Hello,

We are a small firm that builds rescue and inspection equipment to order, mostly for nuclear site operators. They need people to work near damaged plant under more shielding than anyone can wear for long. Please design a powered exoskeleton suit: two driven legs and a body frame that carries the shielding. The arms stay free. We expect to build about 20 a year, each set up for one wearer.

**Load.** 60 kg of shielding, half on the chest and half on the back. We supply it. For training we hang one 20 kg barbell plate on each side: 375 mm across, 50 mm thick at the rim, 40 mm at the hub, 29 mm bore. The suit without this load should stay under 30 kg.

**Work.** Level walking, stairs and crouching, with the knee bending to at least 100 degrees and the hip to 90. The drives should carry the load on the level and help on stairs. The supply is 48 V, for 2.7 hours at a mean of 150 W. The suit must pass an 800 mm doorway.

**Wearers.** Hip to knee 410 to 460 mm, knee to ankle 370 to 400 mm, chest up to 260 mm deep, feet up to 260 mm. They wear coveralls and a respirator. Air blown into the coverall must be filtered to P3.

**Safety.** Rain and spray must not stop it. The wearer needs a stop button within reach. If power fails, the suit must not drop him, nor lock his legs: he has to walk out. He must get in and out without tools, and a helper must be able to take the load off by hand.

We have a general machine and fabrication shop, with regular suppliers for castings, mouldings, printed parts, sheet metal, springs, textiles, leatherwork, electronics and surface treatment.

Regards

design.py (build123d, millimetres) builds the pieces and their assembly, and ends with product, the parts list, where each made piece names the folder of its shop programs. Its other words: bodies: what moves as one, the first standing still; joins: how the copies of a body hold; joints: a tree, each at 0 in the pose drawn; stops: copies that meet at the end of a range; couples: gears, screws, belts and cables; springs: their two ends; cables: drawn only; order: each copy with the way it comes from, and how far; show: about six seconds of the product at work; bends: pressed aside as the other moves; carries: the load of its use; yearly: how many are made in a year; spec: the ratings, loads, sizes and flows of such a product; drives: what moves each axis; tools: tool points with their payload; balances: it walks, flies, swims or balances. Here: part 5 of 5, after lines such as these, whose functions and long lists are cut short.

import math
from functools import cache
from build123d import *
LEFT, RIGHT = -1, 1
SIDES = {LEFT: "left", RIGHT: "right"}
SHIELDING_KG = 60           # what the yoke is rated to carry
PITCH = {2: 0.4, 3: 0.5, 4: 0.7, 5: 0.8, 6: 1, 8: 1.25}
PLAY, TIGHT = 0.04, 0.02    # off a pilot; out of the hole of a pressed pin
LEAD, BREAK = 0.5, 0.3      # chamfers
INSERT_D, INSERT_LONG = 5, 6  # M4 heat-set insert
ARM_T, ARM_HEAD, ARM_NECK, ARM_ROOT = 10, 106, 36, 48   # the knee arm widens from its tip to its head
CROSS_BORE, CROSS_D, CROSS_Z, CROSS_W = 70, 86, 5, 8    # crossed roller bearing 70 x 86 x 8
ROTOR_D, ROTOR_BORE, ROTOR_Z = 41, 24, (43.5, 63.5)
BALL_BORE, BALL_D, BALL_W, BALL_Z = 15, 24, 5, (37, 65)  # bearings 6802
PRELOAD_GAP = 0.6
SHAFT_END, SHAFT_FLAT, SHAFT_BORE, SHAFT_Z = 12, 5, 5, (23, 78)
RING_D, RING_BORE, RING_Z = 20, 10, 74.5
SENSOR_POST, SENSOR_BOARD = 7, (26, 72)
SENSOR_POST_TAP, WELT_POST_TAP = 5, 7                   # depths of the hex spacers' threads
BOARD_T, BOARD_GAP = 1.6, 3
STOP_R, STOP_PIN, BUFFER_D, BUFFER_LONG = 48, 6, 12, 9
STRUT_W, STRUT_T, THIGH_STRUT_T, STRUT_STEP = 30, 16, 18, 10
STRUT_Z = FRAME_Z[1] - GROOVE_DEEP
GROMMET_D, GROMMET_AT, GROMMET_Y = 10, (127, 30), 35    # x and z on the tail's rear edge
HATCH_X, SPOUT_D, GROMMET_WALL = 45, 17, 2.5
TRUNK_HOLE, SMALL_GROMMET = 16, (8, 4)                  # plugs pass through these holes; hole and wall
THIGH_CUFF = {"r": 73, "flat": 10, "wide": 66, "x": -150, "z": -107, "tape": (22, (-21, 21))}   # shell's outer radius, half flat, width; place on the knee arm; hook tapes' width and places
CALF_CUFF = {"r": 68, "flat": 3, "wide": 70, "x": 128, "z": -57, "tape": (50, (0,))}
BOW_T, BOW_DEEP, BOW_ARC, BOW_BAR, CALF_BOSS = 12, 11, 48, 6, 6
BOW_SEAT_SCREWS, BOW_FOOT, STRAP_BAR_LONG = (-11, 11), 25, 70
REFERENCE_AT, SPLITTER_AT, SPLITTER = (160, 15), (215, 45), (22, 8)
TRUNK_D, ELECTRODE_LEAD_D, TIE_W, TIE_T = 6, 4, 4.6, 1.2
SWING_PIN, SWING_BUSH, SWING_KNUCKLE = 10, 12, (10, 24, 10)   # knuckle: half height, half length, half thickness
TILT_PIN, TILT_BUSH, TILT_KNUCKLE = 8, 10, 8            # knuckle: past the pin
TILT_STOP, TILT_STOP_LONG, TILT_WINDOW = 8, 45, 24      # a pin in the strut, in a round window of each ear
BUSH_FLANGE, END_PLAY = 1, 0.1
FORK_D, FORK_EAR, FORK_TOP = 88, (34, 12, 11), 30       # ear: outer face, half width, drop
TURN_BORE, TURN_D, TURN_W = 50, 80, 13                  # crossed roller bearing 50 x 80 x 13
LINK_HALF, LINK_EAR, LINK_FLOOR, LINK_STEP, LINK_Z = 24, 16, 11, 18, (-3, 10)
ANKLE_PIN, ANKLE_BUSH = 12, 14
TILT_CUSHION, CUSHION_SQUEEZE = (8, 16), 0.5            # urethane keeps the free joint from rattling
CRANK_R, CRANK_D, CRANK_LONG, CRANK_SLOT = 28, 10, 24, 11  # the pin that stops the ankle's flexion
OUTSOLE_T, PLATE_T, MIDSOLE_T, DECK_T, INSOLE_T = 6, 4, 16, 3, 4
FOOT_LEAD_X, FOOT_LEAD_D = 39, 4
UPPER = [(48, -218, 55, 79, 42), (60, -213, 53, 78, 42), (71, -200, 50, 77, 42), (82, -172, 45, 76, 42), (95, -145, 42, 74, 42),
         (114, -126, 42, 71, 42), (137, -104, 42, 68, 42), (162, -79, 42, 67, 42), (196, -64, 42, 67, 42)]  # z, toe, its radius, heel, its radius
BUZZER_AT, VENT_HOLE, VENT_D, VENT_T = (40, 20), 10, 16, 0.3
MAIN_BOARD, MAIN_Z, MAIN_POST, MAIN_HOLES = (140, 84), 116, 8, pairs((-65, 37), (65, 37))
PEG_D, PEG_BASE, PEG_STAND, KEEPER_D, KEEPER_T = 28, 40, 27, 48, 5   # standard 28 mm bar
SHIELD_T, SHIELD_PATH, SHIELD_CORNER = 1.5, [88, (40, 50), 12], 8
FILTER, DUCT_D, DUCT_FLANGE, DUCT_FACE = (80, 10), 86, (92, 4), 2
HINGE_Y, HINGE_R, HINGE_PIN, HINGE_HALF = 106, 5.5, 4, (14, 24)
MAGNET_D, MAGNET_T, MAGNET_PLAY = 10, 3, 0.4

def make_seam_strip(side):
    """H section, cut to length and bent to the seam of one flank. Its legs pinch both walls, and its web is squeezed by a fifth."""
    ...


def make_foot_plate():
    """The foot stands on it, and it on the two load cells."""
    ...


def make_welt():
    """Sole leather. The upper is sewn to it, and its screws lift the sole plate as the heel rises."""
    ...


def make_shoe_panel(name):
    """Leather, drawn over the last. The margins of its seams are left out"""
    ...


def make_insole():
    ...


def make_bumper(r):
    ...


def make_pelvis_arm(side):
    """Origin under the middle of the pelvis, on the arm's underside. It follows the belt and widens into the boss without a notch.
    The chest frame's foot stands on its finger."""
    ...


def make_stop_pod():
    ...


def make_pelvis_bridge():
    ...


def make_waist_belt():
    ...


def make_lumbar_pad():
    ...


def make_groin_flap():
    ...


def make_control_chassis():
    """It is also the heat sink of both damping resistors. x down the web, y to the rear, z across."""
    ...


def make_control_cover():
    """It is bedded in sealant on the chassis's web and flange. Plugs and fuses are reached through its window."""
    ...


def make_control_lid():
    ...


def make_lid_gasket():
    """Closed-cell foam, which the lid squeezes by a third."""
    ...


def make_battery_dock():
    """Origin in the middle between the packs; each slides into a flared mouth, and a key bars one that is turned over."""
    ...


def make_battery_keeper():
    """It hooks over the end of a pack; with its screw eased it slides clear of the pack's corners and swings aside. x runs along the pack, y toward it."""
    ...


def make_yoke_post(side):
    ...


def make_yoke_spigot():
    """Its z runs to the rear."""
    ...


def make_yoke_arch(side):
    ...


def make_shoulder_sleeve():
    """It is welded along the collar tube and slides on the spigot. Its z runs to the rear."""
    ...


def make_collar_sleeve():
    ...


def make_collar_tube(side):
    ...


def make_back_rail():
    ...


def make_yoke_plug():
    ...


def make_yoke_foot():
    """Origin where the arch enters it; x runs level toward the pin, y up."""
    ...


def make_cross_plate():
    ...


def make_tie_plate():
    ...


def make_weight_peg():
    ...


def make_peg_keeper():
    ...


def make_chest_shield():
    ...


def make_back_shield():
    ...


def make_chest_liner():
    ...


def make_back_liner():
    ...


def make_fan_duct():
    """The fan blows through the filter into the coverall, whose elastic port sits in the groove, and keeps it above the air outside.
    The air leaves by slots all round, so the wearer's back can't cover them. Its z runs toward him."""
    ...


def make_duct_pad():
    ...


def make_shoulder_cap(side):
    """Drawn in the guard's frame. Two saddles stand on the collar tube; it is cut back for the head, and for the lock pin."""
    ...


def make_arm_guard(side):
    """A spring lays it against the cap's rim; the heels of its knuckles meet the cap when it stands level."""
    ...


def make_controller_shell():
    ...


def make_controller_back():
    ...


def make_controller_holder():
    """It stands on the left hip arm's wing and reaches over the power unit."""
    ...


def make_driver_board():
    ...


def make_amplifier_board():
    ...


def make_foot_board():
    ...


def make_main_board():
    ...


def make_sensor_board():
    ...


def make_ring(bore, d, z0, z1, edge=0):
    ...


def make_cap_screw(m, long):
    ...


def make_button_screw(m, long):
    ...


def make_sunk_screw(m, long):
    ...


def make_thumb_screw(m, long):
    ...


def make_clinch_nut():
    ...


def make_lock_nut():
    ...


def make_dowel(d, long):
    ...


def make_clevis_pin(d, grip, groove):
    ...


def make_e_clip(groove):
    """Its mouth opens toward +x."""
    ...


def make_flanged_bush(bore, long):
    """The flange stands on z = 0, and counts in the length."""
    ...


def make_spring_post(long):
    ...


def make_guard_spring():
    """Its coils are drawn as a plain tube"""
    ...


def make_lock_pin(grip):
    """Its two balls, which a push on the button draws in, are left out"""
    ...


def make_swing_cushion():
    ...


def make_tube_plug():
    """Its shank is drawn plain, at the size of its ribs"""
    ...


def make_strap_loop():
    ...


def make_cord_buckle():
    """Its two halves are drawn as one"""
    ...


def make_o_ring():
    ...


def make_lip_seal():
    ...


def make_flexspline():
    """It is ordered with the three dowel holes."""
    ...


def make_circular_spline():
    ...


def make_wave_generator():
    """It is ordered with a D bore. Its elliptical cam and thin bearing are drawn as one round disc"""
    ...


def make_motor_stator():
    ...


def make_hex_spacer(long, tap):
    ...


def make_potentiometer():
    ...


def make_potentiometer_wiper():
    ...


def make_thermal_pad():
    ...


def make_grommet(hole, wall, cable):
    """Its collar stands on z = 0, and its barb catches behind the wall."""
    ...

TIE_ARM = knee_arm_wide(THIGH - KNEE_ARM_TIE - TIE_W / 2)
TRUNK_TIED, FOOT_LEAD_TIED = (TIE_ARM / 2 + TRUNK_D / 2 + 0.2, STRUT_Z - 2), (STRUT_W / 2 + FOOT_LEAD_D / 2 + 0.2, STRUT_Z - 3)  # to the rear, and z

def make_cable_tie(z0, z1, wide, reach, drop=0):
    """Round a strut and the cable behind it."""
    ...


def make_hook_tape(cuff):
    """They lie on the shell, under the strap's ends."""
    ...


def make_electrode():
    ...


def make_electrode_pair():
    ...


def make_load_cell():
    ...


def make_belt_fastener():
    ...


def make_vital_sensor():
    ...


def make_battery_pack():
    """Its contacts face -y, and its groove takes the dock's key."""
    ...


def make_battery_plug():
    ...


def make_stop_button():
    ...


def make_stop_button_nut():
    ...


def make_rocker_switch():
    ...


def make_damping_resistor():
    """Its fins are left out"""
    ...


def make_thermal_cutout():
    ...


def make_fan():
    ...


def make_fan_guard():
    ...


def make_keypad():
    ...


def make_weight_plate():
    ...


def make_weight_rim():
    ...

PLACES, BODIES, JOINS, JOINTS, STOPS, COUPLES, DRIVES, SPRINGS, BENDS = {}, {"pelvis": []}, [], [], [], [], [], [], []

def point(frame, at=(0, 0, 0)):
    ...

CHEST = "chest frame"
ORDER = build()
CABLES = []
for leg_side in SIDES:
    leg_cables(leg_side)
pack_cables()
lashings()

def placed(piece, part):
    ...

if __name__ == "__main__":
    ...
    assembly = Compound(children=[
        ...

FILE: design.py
        *placed("Foot plate", make_foot_plate()),  # Foot plate
        *placed("Welt", make_welt()),  # Welt
        *placed("Shoe upper", make_shoe_panel("Shoe upper")),  # Shoe upper
        *placed("Shoe vamp", make_shoe_panel("Shoe vamp")),  # Shoe vamp
        *placed("Instep flap", make_shoe_panel("Instep flap")),  # Instep flap
        *placed("Shoe tongue", make_shoe_panel("Shoe tongue")),  # Shoe tongue
        *placed("Toe cap", make_shoe_panel("Toe cap")),  # Toe cap
        *placed("Insole", make_insole()),  # Insole
        *placed("Toe bumper", make_bumper(UPPER[0][2])),  # Toe bumper
        *placed("Heel bumper", make_bumper(UPPER[0][4])),  # Heel bumper
        *placed("Pelvis arm left", make_pelvis_arm(LEFT)),  # Pelvis arm left
        *placed("Pelvis arm right", make_pelvis_arm(RIGHT)),  # Pelvis arm right
        *placed("Pelvis bridge", make_pelvis_bridge()),  # Pelvis bridge
        *placed("Stop pod", make_stop_pod()),  # Stop pod
        *placed("Waist belt", make_waist_belt()),  # Waist belt
        *placed("Lumbar pad", make_lumbar_pad()),  # Lumbar pad
        *placed("Groin flap", make_groin_flap()),  # Groin flap
        *placed("Control chassis", make_control_chassis()),  # Control chassis
        *placed("Control cover", make_control_cover()),  # Control cover
        *placed("Control lid", make_control_lid()),  # Control lid
        *placed("Lid gasket", make_lid_gasket()),  # Lid gasket
        *placed("Battery dock", make_battery_dock()),  # Battery dock
        *placed("Battery keeper", make_battery_keeper()),  # Battery keeper
        *placed("Yoke arch left", make_yoke_arch(LEFT)),  # Yoke arch left
        *placed("Yoke arch right", make_yoke_arch(RIGHT)),  # Yoke arch right
        *placed("Yoke post left", make_yoke_post(LEFT)),  # Yoke post left
        *placed("Yoke post right", make_yoke_post(RIGHT)),  # Yoke post right
        *placed("Yoke spigot", make_yoke_spigot()),  # Yoke spigot
        *placed("Collar tube left", make_collar_tube(LEFT)),  # Collar tube left
        *placed("Collar tube right", make_collar_tube(RIGHT)),  # Collar tube right
        *placed("Collar sleeve", make_collar_sleeve()),  # Collar sleeve
        *placed("Shoulder sleeve", make_shoulder_sleeve()),  # Shoulder sleeve
        *placed("Back rail", make_back_rail()),  # Back rail
        *placed("Yoke plug", make_yoke_plug()),  # Yoke plug
        *placed("Yoke foot", make_yoke_foot()),  # Yoke foot
        *placed("Cross plate", make_cross_plate()),  # Cross plate
        *placed("Tie plate", make_tie_plate()),  # Tie plate
        *placed("Weight peg", make_weight_peg()),  # Weight peg
        *placed("Peg keeper", make_peg_keeper()),  # Peg keeper
        *placed("Chest shield", make_chest_shield()),  # Chest shield
        *placed("Back shield", make_back_shield()),  # Back shield

        *placed("Chest liner", make_chest_liner()),  # Chest liner
        *placed("Back liner", make_back_liner()),  # Back liner
        *placed("Fan duct", make_fan_duct()),  # Fan duct
        *placed("Duct pad", make_duct_pad()),  # Duct pad
        *placed("Shoulder cap left", make_shoulder_cap(LEFT)),  # Shoulder cap left
        *placed("Shoulder cap right", make_shoulder_cap(RIGHT)),  # Shoulder cap right
        *placed("Arm guard left", make_arm_guard(LEFT)),  # Arm guard left
        *placed("Arm guard right", make_arm_guard(RIGHT)),  # Arm guard right
        *placed("Controller shell", make_controller_shell()),  # Controller shell
        *placed("Controller back", make_controller_back()),  # Controller back
        *placed("Controller holder", make_controller_holder()),  # Controller holder
        *placed("Driver board", make_driver_board()),  # Driver board
        *placed("Sensor board", make_sensor_board()),  # Sensor board
        *placed("Amplifier board", make_amplifier_board()),  # Amplifier board
        *placed("Foot board", make_foot_board()),  # Foot board
        *placed("Main board", make_main_board()),  # Main board
        *placed("Flexspline", make_flexspline()),  # Flexspline
        *placed("Circular spline", make_circular_spline()),  # Circular spline
        *placed("Wave generator", make_wave_generator()),  # Wave generator
        *placed("Motor stator", make_motor_stator()),  # Motor stator
        *placed("Motor rotor", make_ring(ROTOR_BORE, ROTOR_D, *ROTOR_Z, BREAK)),  # Motor rotor
        *placed("Output bearing inner ring", make_ring(CROSS_BORE, 77.5, 0, CROSS_W, BREAK)),  # Output bearing inner ring
        *placed("Output bearing outer ring", make_ring(78.5, CROSS_D, 0, CROSS_W, BREAK)),  # Output bearing outer ring
        *placed("Turn bearing inner ring", make_ring(TURN_BORE, 63.5, 0, TURN_W, BREAK)),  # Turn bearing inner ring
        *placed("Turn bearing outer ring", make_ring(64.5, TURN_D, 0, TURN_W, BREAK)),  # Turn bearing outer ring
        *placed("Rotor bearing inner ring", make_ring(BALL_BORE, 17.9, 0, BALL_W, BREAK)),  # Rotor bearing inner ring
        *placed("Rotor bearing outer ring", make_ring(18.3, BALL_D, 0, BALL_W, BREAK)),  # Rotor bearing outer ring
        *placed("Preload washer", make_ring(19.5, BALL_D - 0.5, 0, PRELOAD_GAP)),  # Preload washer
        *placed("Output seal", make_lip_seal()),  # Output seal
        *placed("Housing O-ring", make_o_ring()),  # Housing O-ring
        *placed("Stop buffer", make_ring(STOP_PIN - 0.5, BUFFER_D, 0, BUFFER_LONG)),  # Stop buffer
        *placed("Stop pin", make_dowel(STOP_PIN, 25)),  # Stop pin
        *placed("Tilt stop pin", make_dowel(TILT_STOP, TILT_STOP_LONG)),  # Tilt stop pin
        *placed("Ankle stop pin", make_dowel(CRANK_D, CRANK_LONG)),  # Ankle stop pin
        *placed("Swing cushion", make_swing_cushion()),  # Swing cushion
        *placed("Tilt cushion", make_ring(0, TILT_CUSHION[0], -TILT_CUSHION[1] / 2, TILT_CUSHION[1] / 2)),  # Tilt cushion
        *placed("Encoder ring", make_ring(RING_BORE, RING_D, RING_Z, SHAFT_Z[1], BREAK)),  # Encoder ring
        *placed("Angle potentiometer", make_potentiometer()),  # Angle potentiometer
        *placed("Angle potentiometer wiper", make_potentiometer_wiper()),  # Angle potentiometer wiper
        *placed("Hex spacer", make_hex_spacer(SENSOR_POST, SENSOR_POST_TAP)),  # Hex spacer
        *placed("Welt post", make_hex_spacer(MIDSOLE_T, WELT_POST_TAP)),  # Welt post
        *placed("Board spacer", make_ring(3.2, 6, 0, BOARD_GAP)),  # Board spacer
        *placed("Thermal pad", make_thermal_pad()),  # Thermal pad
        *placed("Tail grommet", make_grommet(GROMMET_D, GROMMET_WALL, TRUNK_D)),  # Tail grommet
        *placed("Trunk grommet", make_grommet(TRUNK_HOLE, GROMMET_WALL, TRUNK_D)),  # Trunk grommet
        *placed("Cord grommet", make_grommet(GROMMET_D, GROMMET_WALL, 4)),  # Cord grommet
        *placed("Lead grommet", make_grommet(GROMMET_D, GROMMET_WALL, 3)),  # Lead grommet
        *placed("Small grommet", make_grommet(*SMALL_GROMMET, 4)),  # Small grommet
        *placed("Shield grommet", make_grommet(GROMMET_D, SHIELD_T, 3)),  # Shield grommet
        *placed("Sound vent", make_ring(0, VENT_D, -VENT_T, 0)),  # Sound vent
        *placed("Blind grommet", make_grommet(*SMALL_GROMMET, 0)),  # Blind grommet
        *placed("Vent plug", make_grommet(*SMALL_GROMMET, 0)),  # Vent plug
        *placed("Seam strip left", make_seam_strip(LEFT)),  # Seam strip left
        *placed("Seam strip right", make_seam_strip(RIGHT)),  # Seam strip right
        *placed("Cable tie", make_cable_tie(STRUT_Z, STRUT_Z + STRUT_T, STRUT_W - 2 * PLAY, FOOT_LEAD_TIED[0] + FOOT_LEAD_D / 2, FOOT_LEAD_D + 1.5)),  # Cable tie
        *placed("Short cable tie", make_cable_tie(STRUT_Z, STRUT_Z + THIGH_STRUT_T, STRUT_W - 2 * PLAY, STRUT_W / 2 - PLAY)),  # Short cable tie
        *placed("Long cable tie", make_cable_tie(STRUT_Z - ARM_T, STRUT_Z + THIGH_STRUT_T, TIE_ARM, TRUNK_TIED[0] + TRUNK_D / 2)),  # Long cable tie
        *placed("Vital sensor", make_vital_sensor()),  # Vital sensor
        *placed("Thigh hook tape", make_hook_tape(THIGH_CUFF)),  # Thigh hook tape
        *placed("Calf hook tape", make_hook_tape(CALF_CUFF)),  # Calf hook tape
        *placed("Electrode", make_electrode()),  # Electrode
        *placed("Electrode pair", make_electrode_pair()),  # Electrode pair
        *placed("Lead splitter", make_ring(0, SPLITTER[0], 0, SPLITTER[1], 1)),  # Lead splitter
        *placed("Load cell", make_load_cell()),  # Load cell
        *placed("Bush 8", make_flanged_bush(TILT_PIN, 9.5)),  # Bush 8
        *placed("Bush 10", make_flanged_bush(SWING_PIN, 17)),  # Bush 10
        *placed("Bush 12", make_flanged_bush(ANKLE_PIN, 7)),  # Bush 12
        *placed("Clevis pin 4", make_clevis_pin(HINGE_PIN, 2 * HINGE_HALF[1] + LEAD, 3.2)),  # Clevis pin 4
        *placed("Clevis pin 8", make_clevis_pin(TILT_PIN, 2 * LINK_HALF + END_PLAY, 6)),  # Clevis pin 8
        *placed("Clevis pin 10", make_clevis_pin(SWING_PIN, 2 * FORK_EAR[0] + END_PLAY, 8)),  # Clevis pin 10
        *placed("Spring post", make_spring_post(25)),  # Spring post
        *placed("Long spring post", make_spring_post(36)),  # Long spring post
        *placed("Guard spring", make_guard_spring()),  # Guard spring
        *placed("Lock pin 20", make_lock_pin(20)),  # Lock pin 20
        *placed("Lock pin 30", make_lock_pin(30)),  # Lock pin 30
        *placed("Tube plug", make_tube_plug()),  # Tube plug
        *placed("Strap loop", make_strap_loop()),  # Strap loop
        *placed("Cord buckle", make_cord_buckle()),  # Cord buckle
        *placed("E-clip 3.2", make_e_clip(3.2)),  # E-clip 3.2
        *placed("E-clip 6", make_e_clip(6)),  # E-clip 6
        *placed("E-clip 8", make_e_clip(8)),  # E-clip 8
        *placed("E-clip 9", make_e_clip(9)),  # E-clip 9
        *placed("Dowel 3x8", make_dowel(3, 8)),  # Dowel 3x8
        *placed("Dowel 4x20", make_dowel(4, 20)),  # Dowel 4x20
        *placed("Dowel 4x24", make_dowel(4, 24)),  # Dowel 4x24
        *placed("Dowel 6x14", make_dowel(6, 14)),  # Dowel 6x14
        *placed("Dowel 6x25", make_dowel(6, 25)),  # Dowel 6x25
        *placed("Strap bar", make_dowel(BOW_BAR, STRAP_BAR_LONG)),  # Strap bar
        *placed("Insert M4", make_ring(4, INSERT_D, -INSERT_LONG, 0)),  # Insert M4
        *placed("Standoff M3", make_ring(3, 4.2, 0, MAIN_POST)),  # Standoff M3
        *placed("Lock nut M4", make_lock_nut()),  # Lock nut M4
        *placed("Belt washer", make_ring(5.3, 10, 0, 1)),  # Belt washer
        *placed("Magnet", make_ring(0, MAGNET_D, 0, MAGNET_T)),  # Magnet
        *placed("Thumb screw", make_thumb_screw(4, 8)),  # Thumb screw
        *placed("Release screw", make_thumb_screw(8, 20)),  # Release screw
        *placed("Clinch nut M4", make_clinch_nut()),  # Clinch nut M4
        *placed("Belt fastener", make_belt_fastener()),  # Belt fastener
        *placed("Battery pack", make_battery_pack()),  # Battery pack
        *placed("Battery plug", make_battery_plug()),  # Battery plug
        *placed("Emergency stop button", make_stop_button()),  # Emergency stop button
        *placed("Stop button nut", make_stop_button_nut()),  # Stop button nut
        *placed("Power switch", make_rocker_switch()),  # Power switch
        *placed("Release switch", make_rocker_switch()),  # Release switch
        *placed("Damping resistor", make_damping_resistor()),  # Damping resistor
        *placed("Thermal cut-out", make_thermal_cutout()),  # Thermal cut-out
        *placed("Cooling fan", make_fan()),  # Cooling fan
        *placed("Fan guard", make_fan_guard()),  # Fan guard
        *placed("Air filter", make_ring(0, FILTER[0], 0, FILTER[1])),  # Air filter
        *placed("Keypad", make_keypad()),  # Keypad
        *placed("Weight plate", make_weight_plate()),  # Weight plate
        *placed("Weight plate rim", make_weight_rim()),  # Weight plate rim
        *placed("Cap screw M3x5, thread lock", make_cap_screw(3, 5)),  # Cap screw M3x5, thread lock
        *placed("Cap screw M3x8, thread lock", make_cap_screw(3, 8)),  # Cap screw M3x8, thread lock
        *placed("Cap screw M3x14, thread lock", make_cap_screw(3, 14)),  # Cap screw M3x14, thread lock
        *placed("Cap screw M4x25, thread lock", make_cap_screw(4, 25)),  # Cap screw M4x25, thread lock
        *placed("Cap screw M5x12, thread lock", make_cap_screw(5, 12)),  # Cap screw M5x12, thread lock
        *placed("Cap screw M6x14, thread lock", make_cap_screw(6, 14)),  # Cap screw M6x14, thread lock
        *placed("Cap screw M6x20, thread lock", make_cap_screw(6, 20)),  # Cap screw M6x20, thread lock
        *placed("Cap screw M6x40, thread lock", make_cap_screw(6, 40)),  # Cap screw M6x40, thread lock
        *placed("Cap screw M8x30, thread lock", make_cap_screw(8, 30)),  # Cap screw M8x30, thread lock
        *placed("Button screw M3x6, thread lock", make_button_screw(3, 6)),  # Button screw M3x6, thread lock
        *placed("Button screw M3x8, thread lock", make_button_screw(3, 8)),  # Button screw M3x8, thread lock
        *placed("Button screw M3x10, thread lock", make_button_screw(3, 10)),  # Button screw M3x10, thread lock
        *placed("Button screw M4x6, thread lock", make_button_screw(4, 6)),  # Button screw M4x6, thread lock
        *placed("Button screw M4x8, thread lock", make_button_screw(4, 8)),  # Button screw M4x8, thread lock
        *placed("Button screw M4x10, thread lock", make_button_screw(4, 10)),  # Button screw M4x10, thread lock
        *placed("Button screw M4x12, thread lock", make_button_screw(4, 12)),  # Button screw M4x12, thread lock
        *placed("Button screw M4x25", make_button_screw(4, 25)),  # Button screw M4x25
        *placed("Button screw M4x25, thread lock", make_button_screw(4, 25)),  # Button screw M4x25, thread lock
        *placed("Button screw M5x12, thread lock", make_button_screw(5, 12)),  # Button screw M5x12, thread lock
        *placed("Button screw M5x16, thread lock", make_button_screw(5, 16)),  # Button screw M5x16, thread lock
        *placed("Button screw M5x25, thread lock", make_button_screw(5, 25)),  # Button screw M5x25, thread lock
        *placed("Button screw M5x30, thread lock", make_button_screw(5, 30)),  # Button screw M5x30, thread lock
        *placed("Button screw M8x20, thread lock", make_button_screw(8, 20)),  # Button screw M8x20, thread lock
        *placed("Sunk screw M3x10, thread lock", make_sunk_screw(3, 10)),  # Sunk screw M3x10, thread lock
        *placed("Sunk screw M4x12, thread lock", make_sunk_screw(4, 12)),  # Sunk screw M4x12, thread lock
        *placed("Sunk screw M5x16, thread lock", make_sunk_screw(5, 16)),  # Sunk screw M5x16, thread lock
    ])


def made(name, material, finish, **words):
    return {name: {"folder": name.lower().replace(" ", "_"), "material": material, "finish": finish, **words}}


def thread(m, z0, z1, male=False):
    return {"male": male, "d": m, "pitch": PITCH[m], "from": [0, 0, z0], "to": [0, 0, z1]}


PIECES = {
    **made("Gear housing", "aluminium 7075-T6", "aluminium"),
    **made("Bearing retainer", "aluminium 7075-T6", "aluminium"),
    **made("Output hub", "aluminium 7075-T6", "aluminium"),
    **made("Output flange", "aluminium 7075-T6", "aluminium"),
    **made("Motor housing", "aluminium 7075-T6", "aluminium"),
    **made("Motor end plate", "aluminium 7075-T6", "aluminium"),
    **made("Rotor shaft", "stainless steel 303", "stainless steel"),
    **made("Sensor rod", "stainless steel 303", "stainless steel"),
    **made("Link frame", "aluminium 7075-T6", "aluminium"),
    **made("Hip arm left", "aluminium 7075-T6", "black anodised"),
    **made("Hip arm right", "aluminium 7075-T6", "black anodised"),
    **made("Knee arm", "aluminium 7075-T6", "aluminium"),
    **made("Thigh strut", "aluminium 7075-T6", "aluminium"),
    **made("Shank strut", "aluminium 7075-T6", "aluminium"),
    **made("Driver hatch left", "PA12", "#2b2a27 paint"),
    **made("Driver hatch right", "PA12", "#2b2a27 paint"),
    **made("Hip cover", "PA12", "#2b2a27 paint"),
    **made("Knee cover left", "PA12", "#2b2a27 paint"),
    **made("Knee cover right", "PA12", "#2b2a27 paint"),
    **made("Arm cap", "PA12", "#2b2a27 paint"),
    **made("Barrel seal", "foam", "black rubber"),
    **made("Thigh seal", "foam", "black rubber"),
    **made("Shank seal", "foam", "black rubber"),
    **made("Bow seal", "foam", "black rubber"),
    **made("Thigh shell", "PA12", "black plastic"),
    **made("Calf shell", "PA12", "black plastic"),
    **made("Thigh liner", "foam", "#303034 plastic"),
    **made("Calf liner", "foam", "#303034 plastic"),
    **made("Thigh strap", "fabric", "#1c1c22 plastic"),
    **made("Calf strap", "fabric", "#1c1c22 plastic"),
    **made("Calf bow", "aluminium 7075-T6", "aluminium"),
    **made("Hip fork", "aluminium 7075-T6", "black anodised"),
    **made("Turn cap", "aluminium 7075-T6", "aluminium"),
    **made("Turn retainer", "aluminium 7075-T6", "black anodised"),
    **made("Ankle link", "aluminium 7075-T6", "black anodised"),
    **made("Ankle cover", "PA12", "#2b2a27 paint"),
    **made("Heel support", "aluminium 7075-T6", "aluminium"),
    **made("Ankle shaft", "stainless steel 303", "stainless steel"),
    **made("Ankle spring", "stainless steel 304", "stainless steel"),
    **made("Sole plate", "aluminium 7075-T6", "black anodised"),
    **made("Outsole", "rubber", "black rubber"),
    **made("Midsole", "foam", "white plastic"),
    **made("Shoe upper", "leather", "white plastic"),
    **made("Instep flap", "leather", "white plastic"),
    **made("Insole", "foam", "#303034 plastic"),
    **made("Toe bumper", "rubber", "black rubber"),
    **made("Heel bumper", "rubber", "black rubber"),
    **made("Pelvis arm left", "aluminium 7075-T6", "black anodised"),
    **made("Pelvis arm right", "aluminium 7075-T6", "black anodised"),
    **made("Pelvis bridge", "aluminium 7075-T6", "black anodised"),
    **made("Waist belt", "fabric", "#1c1c22 plastic"),
    **made("Lumbar pad", "foam", "#303034 plastic"),
    **made("Groin flap", "rubber", "#22221f plastic"),
    **made("Control chassis", "aluminium 5052-H32", "black anodised"),
    **made("Control cover", "PA12", "#2b2a27 paint"),
    **made("Battery dock", "PA12", "black plastic"),
    **made("Battery keeper", "aluminium 5052-H32", "black anodised"),
    **made("Yoke arch left", "titanium grade 2", "titanium"),
    **made("Yoke arch right", "titanium grade 2", "titanium"),
    **made("Collar tube left", "titanium grade 2", "titanium"),
    **made("Collar tube right", "titanium grade 2", "titanium"),
    **made("Back rail", "titanium grade 2", "titanium"),
    **made("Yoke plug", "titanium grade 2", "titanium"),
    **made("Yoke foot", "titanium grade 2", "titanium"),
    **made("Cross plate", "titanium grade 2", "titanium"),
    **made("Weight peg", "aluminium 7075-T6", "black anodised"),
    **made("Peg keeper", "aluminium 7075-T6", "black anodised"),
    **made("Chest shield", "aluminium 5052-H32", "#3c3c3a paint"),
    **made("Back shield", "aluminium 5052-H32", "#3c3c3a paint"),
    **made("Chest liner", "rubber", "#857c5c plastic"),
    **made("Back liner", "rubber", "#857c5c plastic"),
    **made("Fan duct", "PA12", "black plastic"),
    **made("Duct pad", "foam", "#303034 plastic"),
    **made("Shoulder cap left", "PA12", "#181816 paint"),
    **made("Shoulder cap right", "PA12", "#181816 paint"),
    **made("Arm guard left", "PA12", "#181816 paint"),
    **made("Arm guard right", "PA12", "#181816 paint"),
    **made("Controller shell", "PA12", "white plastic"),
    **made("Controller back", "PA12", "black plastic"),
    **made("Controller holder", "PA12", "black plastic"),
    **made("Driver board", "FR4", "green plastic"),
    **made("Sensor board", "FR4", "green plastic"),
    **made("Amplifier board", "FR4", "green plastic"),
    **made("Foot board", "FR4", "green plastic"),
    **made("Main board", "FR4", "green plastic"),
    **made("Hip frame", "aluminium 7075-T6", "aluminium"),
    **made("Thigh bow", "aluminium 7075-T6", "black anodised"),
    **made("Toe filler", "rubber", "black rubber"),
    **made("Foot plate", "aluminium 7075-T6", "aluminium"),
    **made("Welt", "leather", "white plastic"),
    **made("Toe cap", "leather", "white plastic"),
    **made("Stop pod", "PA12", "yellow plastic"),
    **made("Control lid", "PA12", "#2b2a27 paint"),
    **made("Lid gasket", "foam", "black rubber"),
    **made("Yoke post left", "titanium grade 2", "titanium"),
    **made("Yoke post right", "titanium grade 2", "titanium"),
    **made("Yoke spigot", "titanium grade 2", "titanium"),
    **made("Collar sleeve", "titanium grade 2", "titanium"),
    **made("Shoulder sleeve", "titanium grade 2", "titanium"),
    **made("Tie plate", "titanium grade 2", "titanium"),
    **made("Shoe tongue", "leather", "white plastic"),
    **made("Shoe vamp", "leather", "white plastic"),
    "Flexspline": {"bought": "strain wave reducer component set, flat, size 25, ratio 100", "material": "steel", "grams": 40},
    "Circular spline": {"bought": "strain wave reducer component set, flat, size 25, ratio 100", "material": "steel", "grams": 110},
    "Wave generator": {"bought": "strain wave reducer component set, flat, size 25, ratio 100", "material": "steel", "grams": 90},
    "Motor stator": {"bought": "frameless brushless motor 69 x 18, 48 V, 5500 rpm, 0.9 N m rated, 2.6 N m peak, with a winding thermistor", "material": "steel", "grams": 250, "finish": "copper"},
    "Motor rotor": {"bought": "frameless brushless motor 69 x 18, 48 V, 5500 rpm, 0.9 N m rated, 2.6 N m peak, with a winding thermistor", "material": "steel", "grams": 90},
    "Output bearing inner ring": {"bought": "crossed roller bearing 70 x 86 x 8, full complement, C0 13.6 kN", "material": "steel", "grams": 55},
    "Output bearing outer ring": {"bought": "crossed roller bearing 70 x 86 x 8, full complement, C0 13.6 kN", "material": "steel", "grams": 60},
    "Turn bearing inner ring": {"bought": "crossed roller bearing 50 x 80 x 13, sealed, C0 20.9 kN", "material": "steel", "grams": 110},
    "Turn bearing outer ring": {"bought": "crossed roller bearing 50 x 80 x 13, sealed, C0 20.9 kN", "material": "steel", "grams": 160},
    "Rotor bearing inner ring": {"bought": "BEARING 6802"},
    "Rotor bearing outer ring": {"bought": "BEARING 6802"},
    "Preload washer": {"bought": "wave spring washer for a 24 mm bearing", "material": "spring steel", "grams": 0.4, "flexible": True},
    "Output seal": {"bought": "rotary lip seal 74 x 82 x 4, NBR", "material": "rubber NBR", "grams": 5, "finish": "black rubber"},
    "Housing O-ring": {"bought": "ORING 85x1.5"},
    "Stop buffer": {"bought": "urethane buffer sleeve 5.5 x 12 x 9", "material": "rubber", "grams": 1, "finish": "#c8a030 plastic"},
    "Stop pin": {"bought": "hardened dowel pin ISO 8734 6 x 25", "material": "steel", "grams": 5.5},
    "Tilt stop pin": {"bought": "hardened dowel pin ISO 8734 8 x 45, stainless C1", "material": "stainless steel", "grams": 17.5},
    "Ankle stop pin": {"bought": "hardened dowel pin ISO 8734 10 x 24, stainless C1", "material": "stainless steel", "grams": 14.5},
    "Swing cushion": {"bought": "urethane spring block 48 x 23 x 12, 95 Shore A", "material": "rubber", "grams": 15, "finish": "#c8a030 plastic"},
    "Tilt cushion": {"bought": "urethane spring rod 8 x 16, 90 Shore A", "material": "rubber", "grams": 1, "finish": "#c8a030 plastic"},
    "Encoder ring": {"bought": "diametric magnet ring for a motor encoder, 10 x 20 x 3.5", "material": "steel", "grams": 6},
    "Angle potentiometer": {"bought": "hollow-shaft position potentiometer 10k, 11 x 12", "material": "PBT", "grams": 0.3, "finish": "black plastic"},
    "Angle potentiometer wiper": {"bought": "hollow-shaft position potentiometer 10k, 11 x 12", "material": "PBT", "grams": 0.1, "finish": "white plastic"},
    "Hex spacer": {"bought": "hex spacer M3 x 7, male and female", "material": "brass", "grams": 1.2, "threads": [thread(3, 0, -4, True), thread(3, SENSOR_POST, SENSOR_POST - SENSOR_POST_TAP)]},
    "Welt post": {"bought": "hex spacer M3 x 16, male and female, with a locking patch", "material": "stainless steel", "grams": 2.5, "threads": [thread(3, 0, -4, True), thread(3, MIDSOLE_T, MIDSOLE_T - WELT_POST_TAP)]},
    "Board spacer": {"bought": "spacer sleeve 3.2 x 6 x 3", "material": "aluminium", "grams": 0.2},
    "Thermal pad": {"bought": "thermal gap pad 24 x 28 x 3.5, self-adhesive", "material": "rubber", "grams": 7, "finish": "#8090b0 plastic"},
    "Tail grommet": {"bought": "strain relief grommet for a 10 mm hole, 6 mm cable", "material": "rubber", "grams": 0.6, "finish": "black rubber"},
    "Trunk grommet": {"bought": "strain relief grommet for a 16 mm hole, 6 mm cable", "material": "rubber", "grams": 1.6, "finish": "black rubber"},
    "Cord grommet": {"bought": "strain relief grommet for a 10 mm hole, 4 mm cable", "material": "rubber", "grams": 0.7, "finish": "black rubber"},
    "Lead grommet": {"bought": "strain relief grommet for a 10 mm hole, 3 mm cable", "material": "rubber", "grams": 0.7, "finish": "black rubber"},
    "Small grommet": {"bought": "strain relief grommet for an 8 mm hole, 4 mm cable", "material": "rubber", "grams": 0.5, "finish": "black rubber"},
    "Shield grommet": {"bought": "strain relief grommet for a 10 mm hole in 1.5 mm sheet, 3 mm cable", "material": "rubber", "grams": 0.7, "finish": "black rubber"},
    "Sound vent": {"bought": "waterproof acoustic vent membrane 16 mm, self-adhesive", "material": "fabric", "grams": 0.1, "finish": "black plastic"},
    "Blind grommet": {"bought": "blind grommet for an 8 mm hole", "material": "rubber", "grams": 0.6, "finish": "black rubber"},
    "Vent plug": {"bought": "snap-in vent plug with a waterproof membrane, for an 8 mm hole", "material": "rubber", "grams": 0.6, "finish": "black rubber"},
    **{f"Seam strip {flank}": {"bought": "EPDM H profile for 2 mm walls, 6 x 3.8, 230 long", "material": "rubber", "grams": 3.4, "finish": "black rubber"} for flank in SIDES.values()},
    "Cable tie": {"bought": "cable tie 4.6 x 160", "material": "PA6", "grams": 0.7, "finish": "white plastic", "flexible": True},
    "Short cable tie": {"bought": "cable tie 4.6 x 120", "material": "PA6", "grams": 0.6, "finish": "white plastic", "flexible": True},
    "Long cable tie": {"bought": "cable tie 4.6 x 200", "material": "PA6", "grams": 0.9, "finish": "white plastic", "flexible": True},
    "Vital sensor": {"bought": "pulse and skin temperature sensor, worn as a patch, 3.3 V", "material": "ABS", "grams": 8, "finish": "white plastic"},
    "Thigh hook tape": {"bought": "hook-and-loop tape 22 x 48, self-adhesive", "material": "fabric", "grams": 1, "finish": "black plastic"},
    "Calf hook tape": {"bought": "hook-and-loop tape 50 x 45, self-adhesive", "material": "fabric", "grams": 1.5, "finish": "black plastic"},
    "Electrode": {"bought": "self-adhesive gel electrode 20 mm, with a snap stud", "material": "PET", "grams": 1, "finish": "white plastic"},
    "Electrode pair": {"bought": "self-adhesive dual gel electrode 42 x 20, with two snap studs 22 mm apart", "material": "PET", "grams": 2, "finish": "white plastic"},
    "Lead splitter": {"bought": "moulded splitter of a shielded nine-pole electrode lead set, 22 mm, sealed for a coverall's port", "material": "TPE", "grams": 4, "finish": "white plastic"},
    "Load cell": {"bought": "button load cell 25 mm, 2 kN", "material": "stainless steel", "grams": 40},
    "Bush 8": {"bought": "flanged dry bush 8 x 10 x 9.5, steel-backed PTFE", "material": "steel", "grams": 2.8},
    "Bush 10": {"bought": "flanged dry bush 10 x 12 x 17, steel-backed PTFE", "material": "steel", "grams": 5.5},
    "Bush 12": {"bought": "flanged dry bush 12 x 14 x 7, steel-backed PTFE", "material": "steel", "grams": 3.4},
    "Clevis pin 4": {"bought": "grooved clevis pin 4 x 48.5", "material": "stainless steel", "grams": 5},
    "Clevis pin 8": {"bought": "grooved clevis pin 8 x 48, hardened stainless 420", "material": "stainless steel", "grams": 21},
    "Clevis pin 10": {"bought": "grooved clevis pin 10 x 68, hardened stainless 420", "material": "stainless steel", "grams": 47},
    "Spring post": {"bought": "grooved spring anchor pin 6 x 25", "material": "stainless steel", "grams": 5.5},
    "Long spring post": {"bought": "grooved spring anchor pin 6 x 36", "material": "stainless steel", "grams": 8},
    "Guard spring": {"bought": "torsion spring 1.1 x 7 x 14, 11 coils, free 50 degrees past its seat", "material": "stainless spring steel 301", "grams": 1.7},
    "Lock pin 20": {"bought": "ball-lock pin 6 x 20", "material": "stainless steel", "grams": 14},
    "Lock pin 30": {"bought": "ball-lock pin 6 x 30", "material": "stainless steel", "grams": 16},
    "Tube plug": {"bought": "ribbed rubber end plug for a 20 x 1.5 tube", "material": "rubber", "grams": 1.5, "finish": "black plastic"},
    "Strap loop": {"bought": "strap loop for 20 mm webbing", "material": "acetal", "grams": 0.5, "finish": "black plastic"},
    "Cord buckle": {"bought": "side-release buckle for 20 mm webbing, 46 x 28 x 9", "material": "acetal", "grams": 9, "finish": "black plastic"},
    "E-clip 3.2": {"bought": "DIN6799 3.2"},
    "E-clip 6": {"bought": "DIN6799 6"},
    "E-clip 8": {"bought": "DIN6799 8"},
    "E-clip 9": {"bought": "DIN6799 9"},
    "Dowel 3x8": {"bought": "ISO2338 3x8"},
    "Dowel 4x20": {"bought": "ISO2338 4x20"},
    "Dowel 4x24": {"bought": "ISO2338 4x24"},
    "Dowel 6x14": {"bought": "ISO2338 6x14"},
    "Dowel 6x25": {"bought": "ISO2338 6x25"},
    "Strap bar": {"bought": "ISO2338 6x70"},
    "Insert M4": {"bought": "INSERT M4x6"},
    "Standoff M3": {"bought": "STANDOFF M3x8"},
    "Lock nut M4": {"bought": "ISO10511 M4"},
    "Belt washer": {"bought": "ISO7089 M5"},
    "Magnet": {"bought": "MAGNET 10x3"},
    "Thumb screw": {"bought": "knurled thumb screw DIN 653 M4 x 8, with a locking patch", "material": "steel", "grams": 6, "finish": "blackened steel", "threads": [thread(4, 0, -8, True)]},
    "Release screw": {"bought": "knurled thumb screw DIN 653 M8 x 20, with a locking patch", "material": "steel", "grams": 40, "finish": "blackened steel", "threads": [thread(8, 0, -20, True)]},
    "Clinch nut M4": {"bought": "CLINCH M4"},
    "Belt fastener": {"bought": "hook-and-loop strap 50 x 140", "material": "fabric", "grams": 9, "finish": "black plastic"},
    "Battery pack": {"bought": "lithium-ion battery pack 48 V 5 Ah, 13 x 21700, in a case, with protection board and thermistor", "material": "ABS", "grams": 1100, "finish": "black plastic"},
    "Battery plug": {"bought": "XT60 plug, 30 A", "material": "PA6", "grams": 4, "finish": "yellow plastic"},
    "Emergency stop button": {"bought": "emergency stop button 16 mm, two contacts, 48 V 1 A", "material": "PA6", "grams": 18, "finish": "red plastic"},
    "Stop button nut": {"bought": "emergency stop button 16 mm, two contacts, 48 V 1 A", "material": "PA6", "grams": 1, "finish": "black plastic"},
    "Power switch": {"bought": "SWITCH rocker"},
    "Release switch": {"bought": "SWITCH rocker"},
    "Damping resistor": {"bought": "wirewound resistor 3.3 ohm in an aluminium case, 50 W on its heat sink", "material": "aluminium", "grams": 32, "finish": "brass"},
    "Thermal cut-out": {"bought": "bimetal thermal cut-out 70 C, normally closed, self-resetting", "material": "PBT", "grams": 2, "finish": "white plastic"},
    "Cooling fan": {"bought": "high-pressure fan 80 x 15, 12 V 4 W, 90 Pa", "material": "PBT", "grams": 65, "finish": "black plastic"},
    "Air filter": {"bought": "pleated particle filter P3, 80 x 10, with a soft sealing rim", "material": "fabric", "grams": 16, "finish": "white plastic"},
    "Fan guard": {"bought": "finger guard for an 80 mm fan", "material": "PA6", "grams": 7, "finish": "black plastic"},
    "Keypad": {"bought": "membrane keypad, 6 switches, 3.3 V, self-adhesive", "material": "PET", "grams": 3, "finish": "#b4ad9c plastic"},
    "Weight plate": {"bought": "barbell plate 20 kg with rubber rim, for a 28 mm bar", "material": "cast iron", "grams": 18800, "finish": "#141414 paint", "prop": True},
    "Weight plate rim": {"bought": "barbell plate 20 kg with rubber rim, for a 28 mm bar", "material": "rubber", "grams": 1200, "finish": "#c8301a plastic", "prop": True},
    "Cap screw M3x5, thread lock": {"bought": "ISO4762 M3x5"},
    "Cap screw M3x8, thread lock": {"bought": "ISO4762 M3x8"},
    "Cap screw M3x14, thread lock": {"bought": "ISO4762 M3x14"},
    "Cap screw M4x25, thread lock": {"bought": "ISO4762 M4x25"},
    "Cap screw M5x12, thread lock": {"bought": "ISO4762 M5x12"},
    "Cap screw M6x14, thread lock": {"bought": "ISO4762 M6x14"},
    "Cap screw M6x20, thread lock": {"bought": "ISO4762 M6x20"},
    "Cap screw M6x40, thread lock": {"bought": "ISO4762 M6x40"},
    "Cap screw M8x30, thread lock": {"bought": "ISO4762 M8x30"},
    "Button screw M3x6, thread lock": {"bought": "ISO7380 M3x6"},
    "Button screw M3x8, thread lock": {"bought": "ISO7380 M3x8"},
    "Button screw M3x10, thread lock": {"bought": "ISO7380 M3x10"},
    "Button screw M4x6, thread lock": {"bought": "ISO7380 M4x6"},
    "Button screw M4x8, thread lock": {"bought": "ISO7380 M4x8"},
    "Button screw M4x10, thread lock": {"bought": "ISO7380 M4x10"},
    "Button screw M4x12, thread lock": {"bought": "ISO7380 M4x12"},
    "Button screw M4x25": {"bought": "ISO7380 M4x25"},
    "Button screw M4x25, thread lock": {"bought": "ISO7380 M4x25"},
    "Button screw M5x12, thread lock": {"bought": "ISO7380 M5x12"},
    "Button screw M5x16, thread lock": {"bought": "ISO7380 M5x16"},
    "Button screw M5x25, thread lock": {"bought": "ISO7380 M5x25"},
    "Button screw M5x30, thread lock": {"bought": "ISO7380 M5x30"},
    "Button screw M8x20, thread lock": {"bought": "ISO7380 M8x20"},
    "Sunk screw M3x10, thread lock": {"bought": "ISO10642 M3x10"},
    "Sunk screw M4x12, thread lock": {"bought": "ISO10642 M4x12"},
    "Sunk screw M5x16, thread lock": {"bought": "ISO10642 M5x16"},
}

product = {
    "name": "Powered exoskeleton suit for disaster work",
    "yearly": 20,
    "pieces": PIECES,
    "bodies": BODIES,
    "joins": JOINS,
    "joints": sorted(JOINTS, key=lambda joint: next(k for k, kind in enumerate(("turn", "swing", "hip", "hip rotor", "knee", "knee rotor", "tilt", "ankle", "pin", CHEST, "guard")) if joint["name"].endswith(kind))),
    "stops": STOPS,
    "couples": COUPLES,
    "drives": DRIVES,
    "springs": SPRINGS,
    "bends": BENDS,
    "cables": CABLES,
    "order": ORDER,
    "balances": True,  # it is the wearer who keeps the balance, and an empty suit hangs on a stand
    "tools": [{"on": f"Weight peg-{k}", "at": point(PLACES["Weight peg"][k - 1], (0, 0, PEG_STAND)), "payload_kg": SHIELDING_KG / 2} for k in (1, 2)],
    "carries": [{"on": ["Weight peg-1", "Weight peg-2"], "newtons": 9.81 * SHIELDING_KG}],
    "show": [{"move": {"left hip": 36, "left knee": 66, "left ankle": -14, "left hip turn": -20, "left hip swing": -5, "left ankle tilt": 5, "right guard": 45}, "seconds": 1.1},
             {"move": {"left hip": 34, "left knee": 8, "left ankle": -12}, "seconds": 0.8},
             {"move": {"left hip": 0, "left knee": 0, "left ankle": 0, "left hip turn": 0, "left hip swing": 0, "left ankle tilt": 0, "right guard": 0}, "seconds": 1.1},
             {"move": {"right hip": 50, "right knee": 62, "right ankle": -14, "right hip turn": -10, "right hip swing": 8, "right ankle tilt": -6, "left guard": 60}, "seconds": 1.1},
             {"move": {"right hip": 30, "right knee": -14, "right ankle": -16}, "seconds": 0.8},
             {"move": {"right hip": 0, "right knee": 0, "right ankle": 0, "right hip turn": 0, "right hip swing": 0, "right ankle tilt": 0, "left guard": 0}, "seconds": 1.1}],
    "spec": {"grams": 26800, "volts": 48, "watts": 150, "run_hours": 2.7},
}
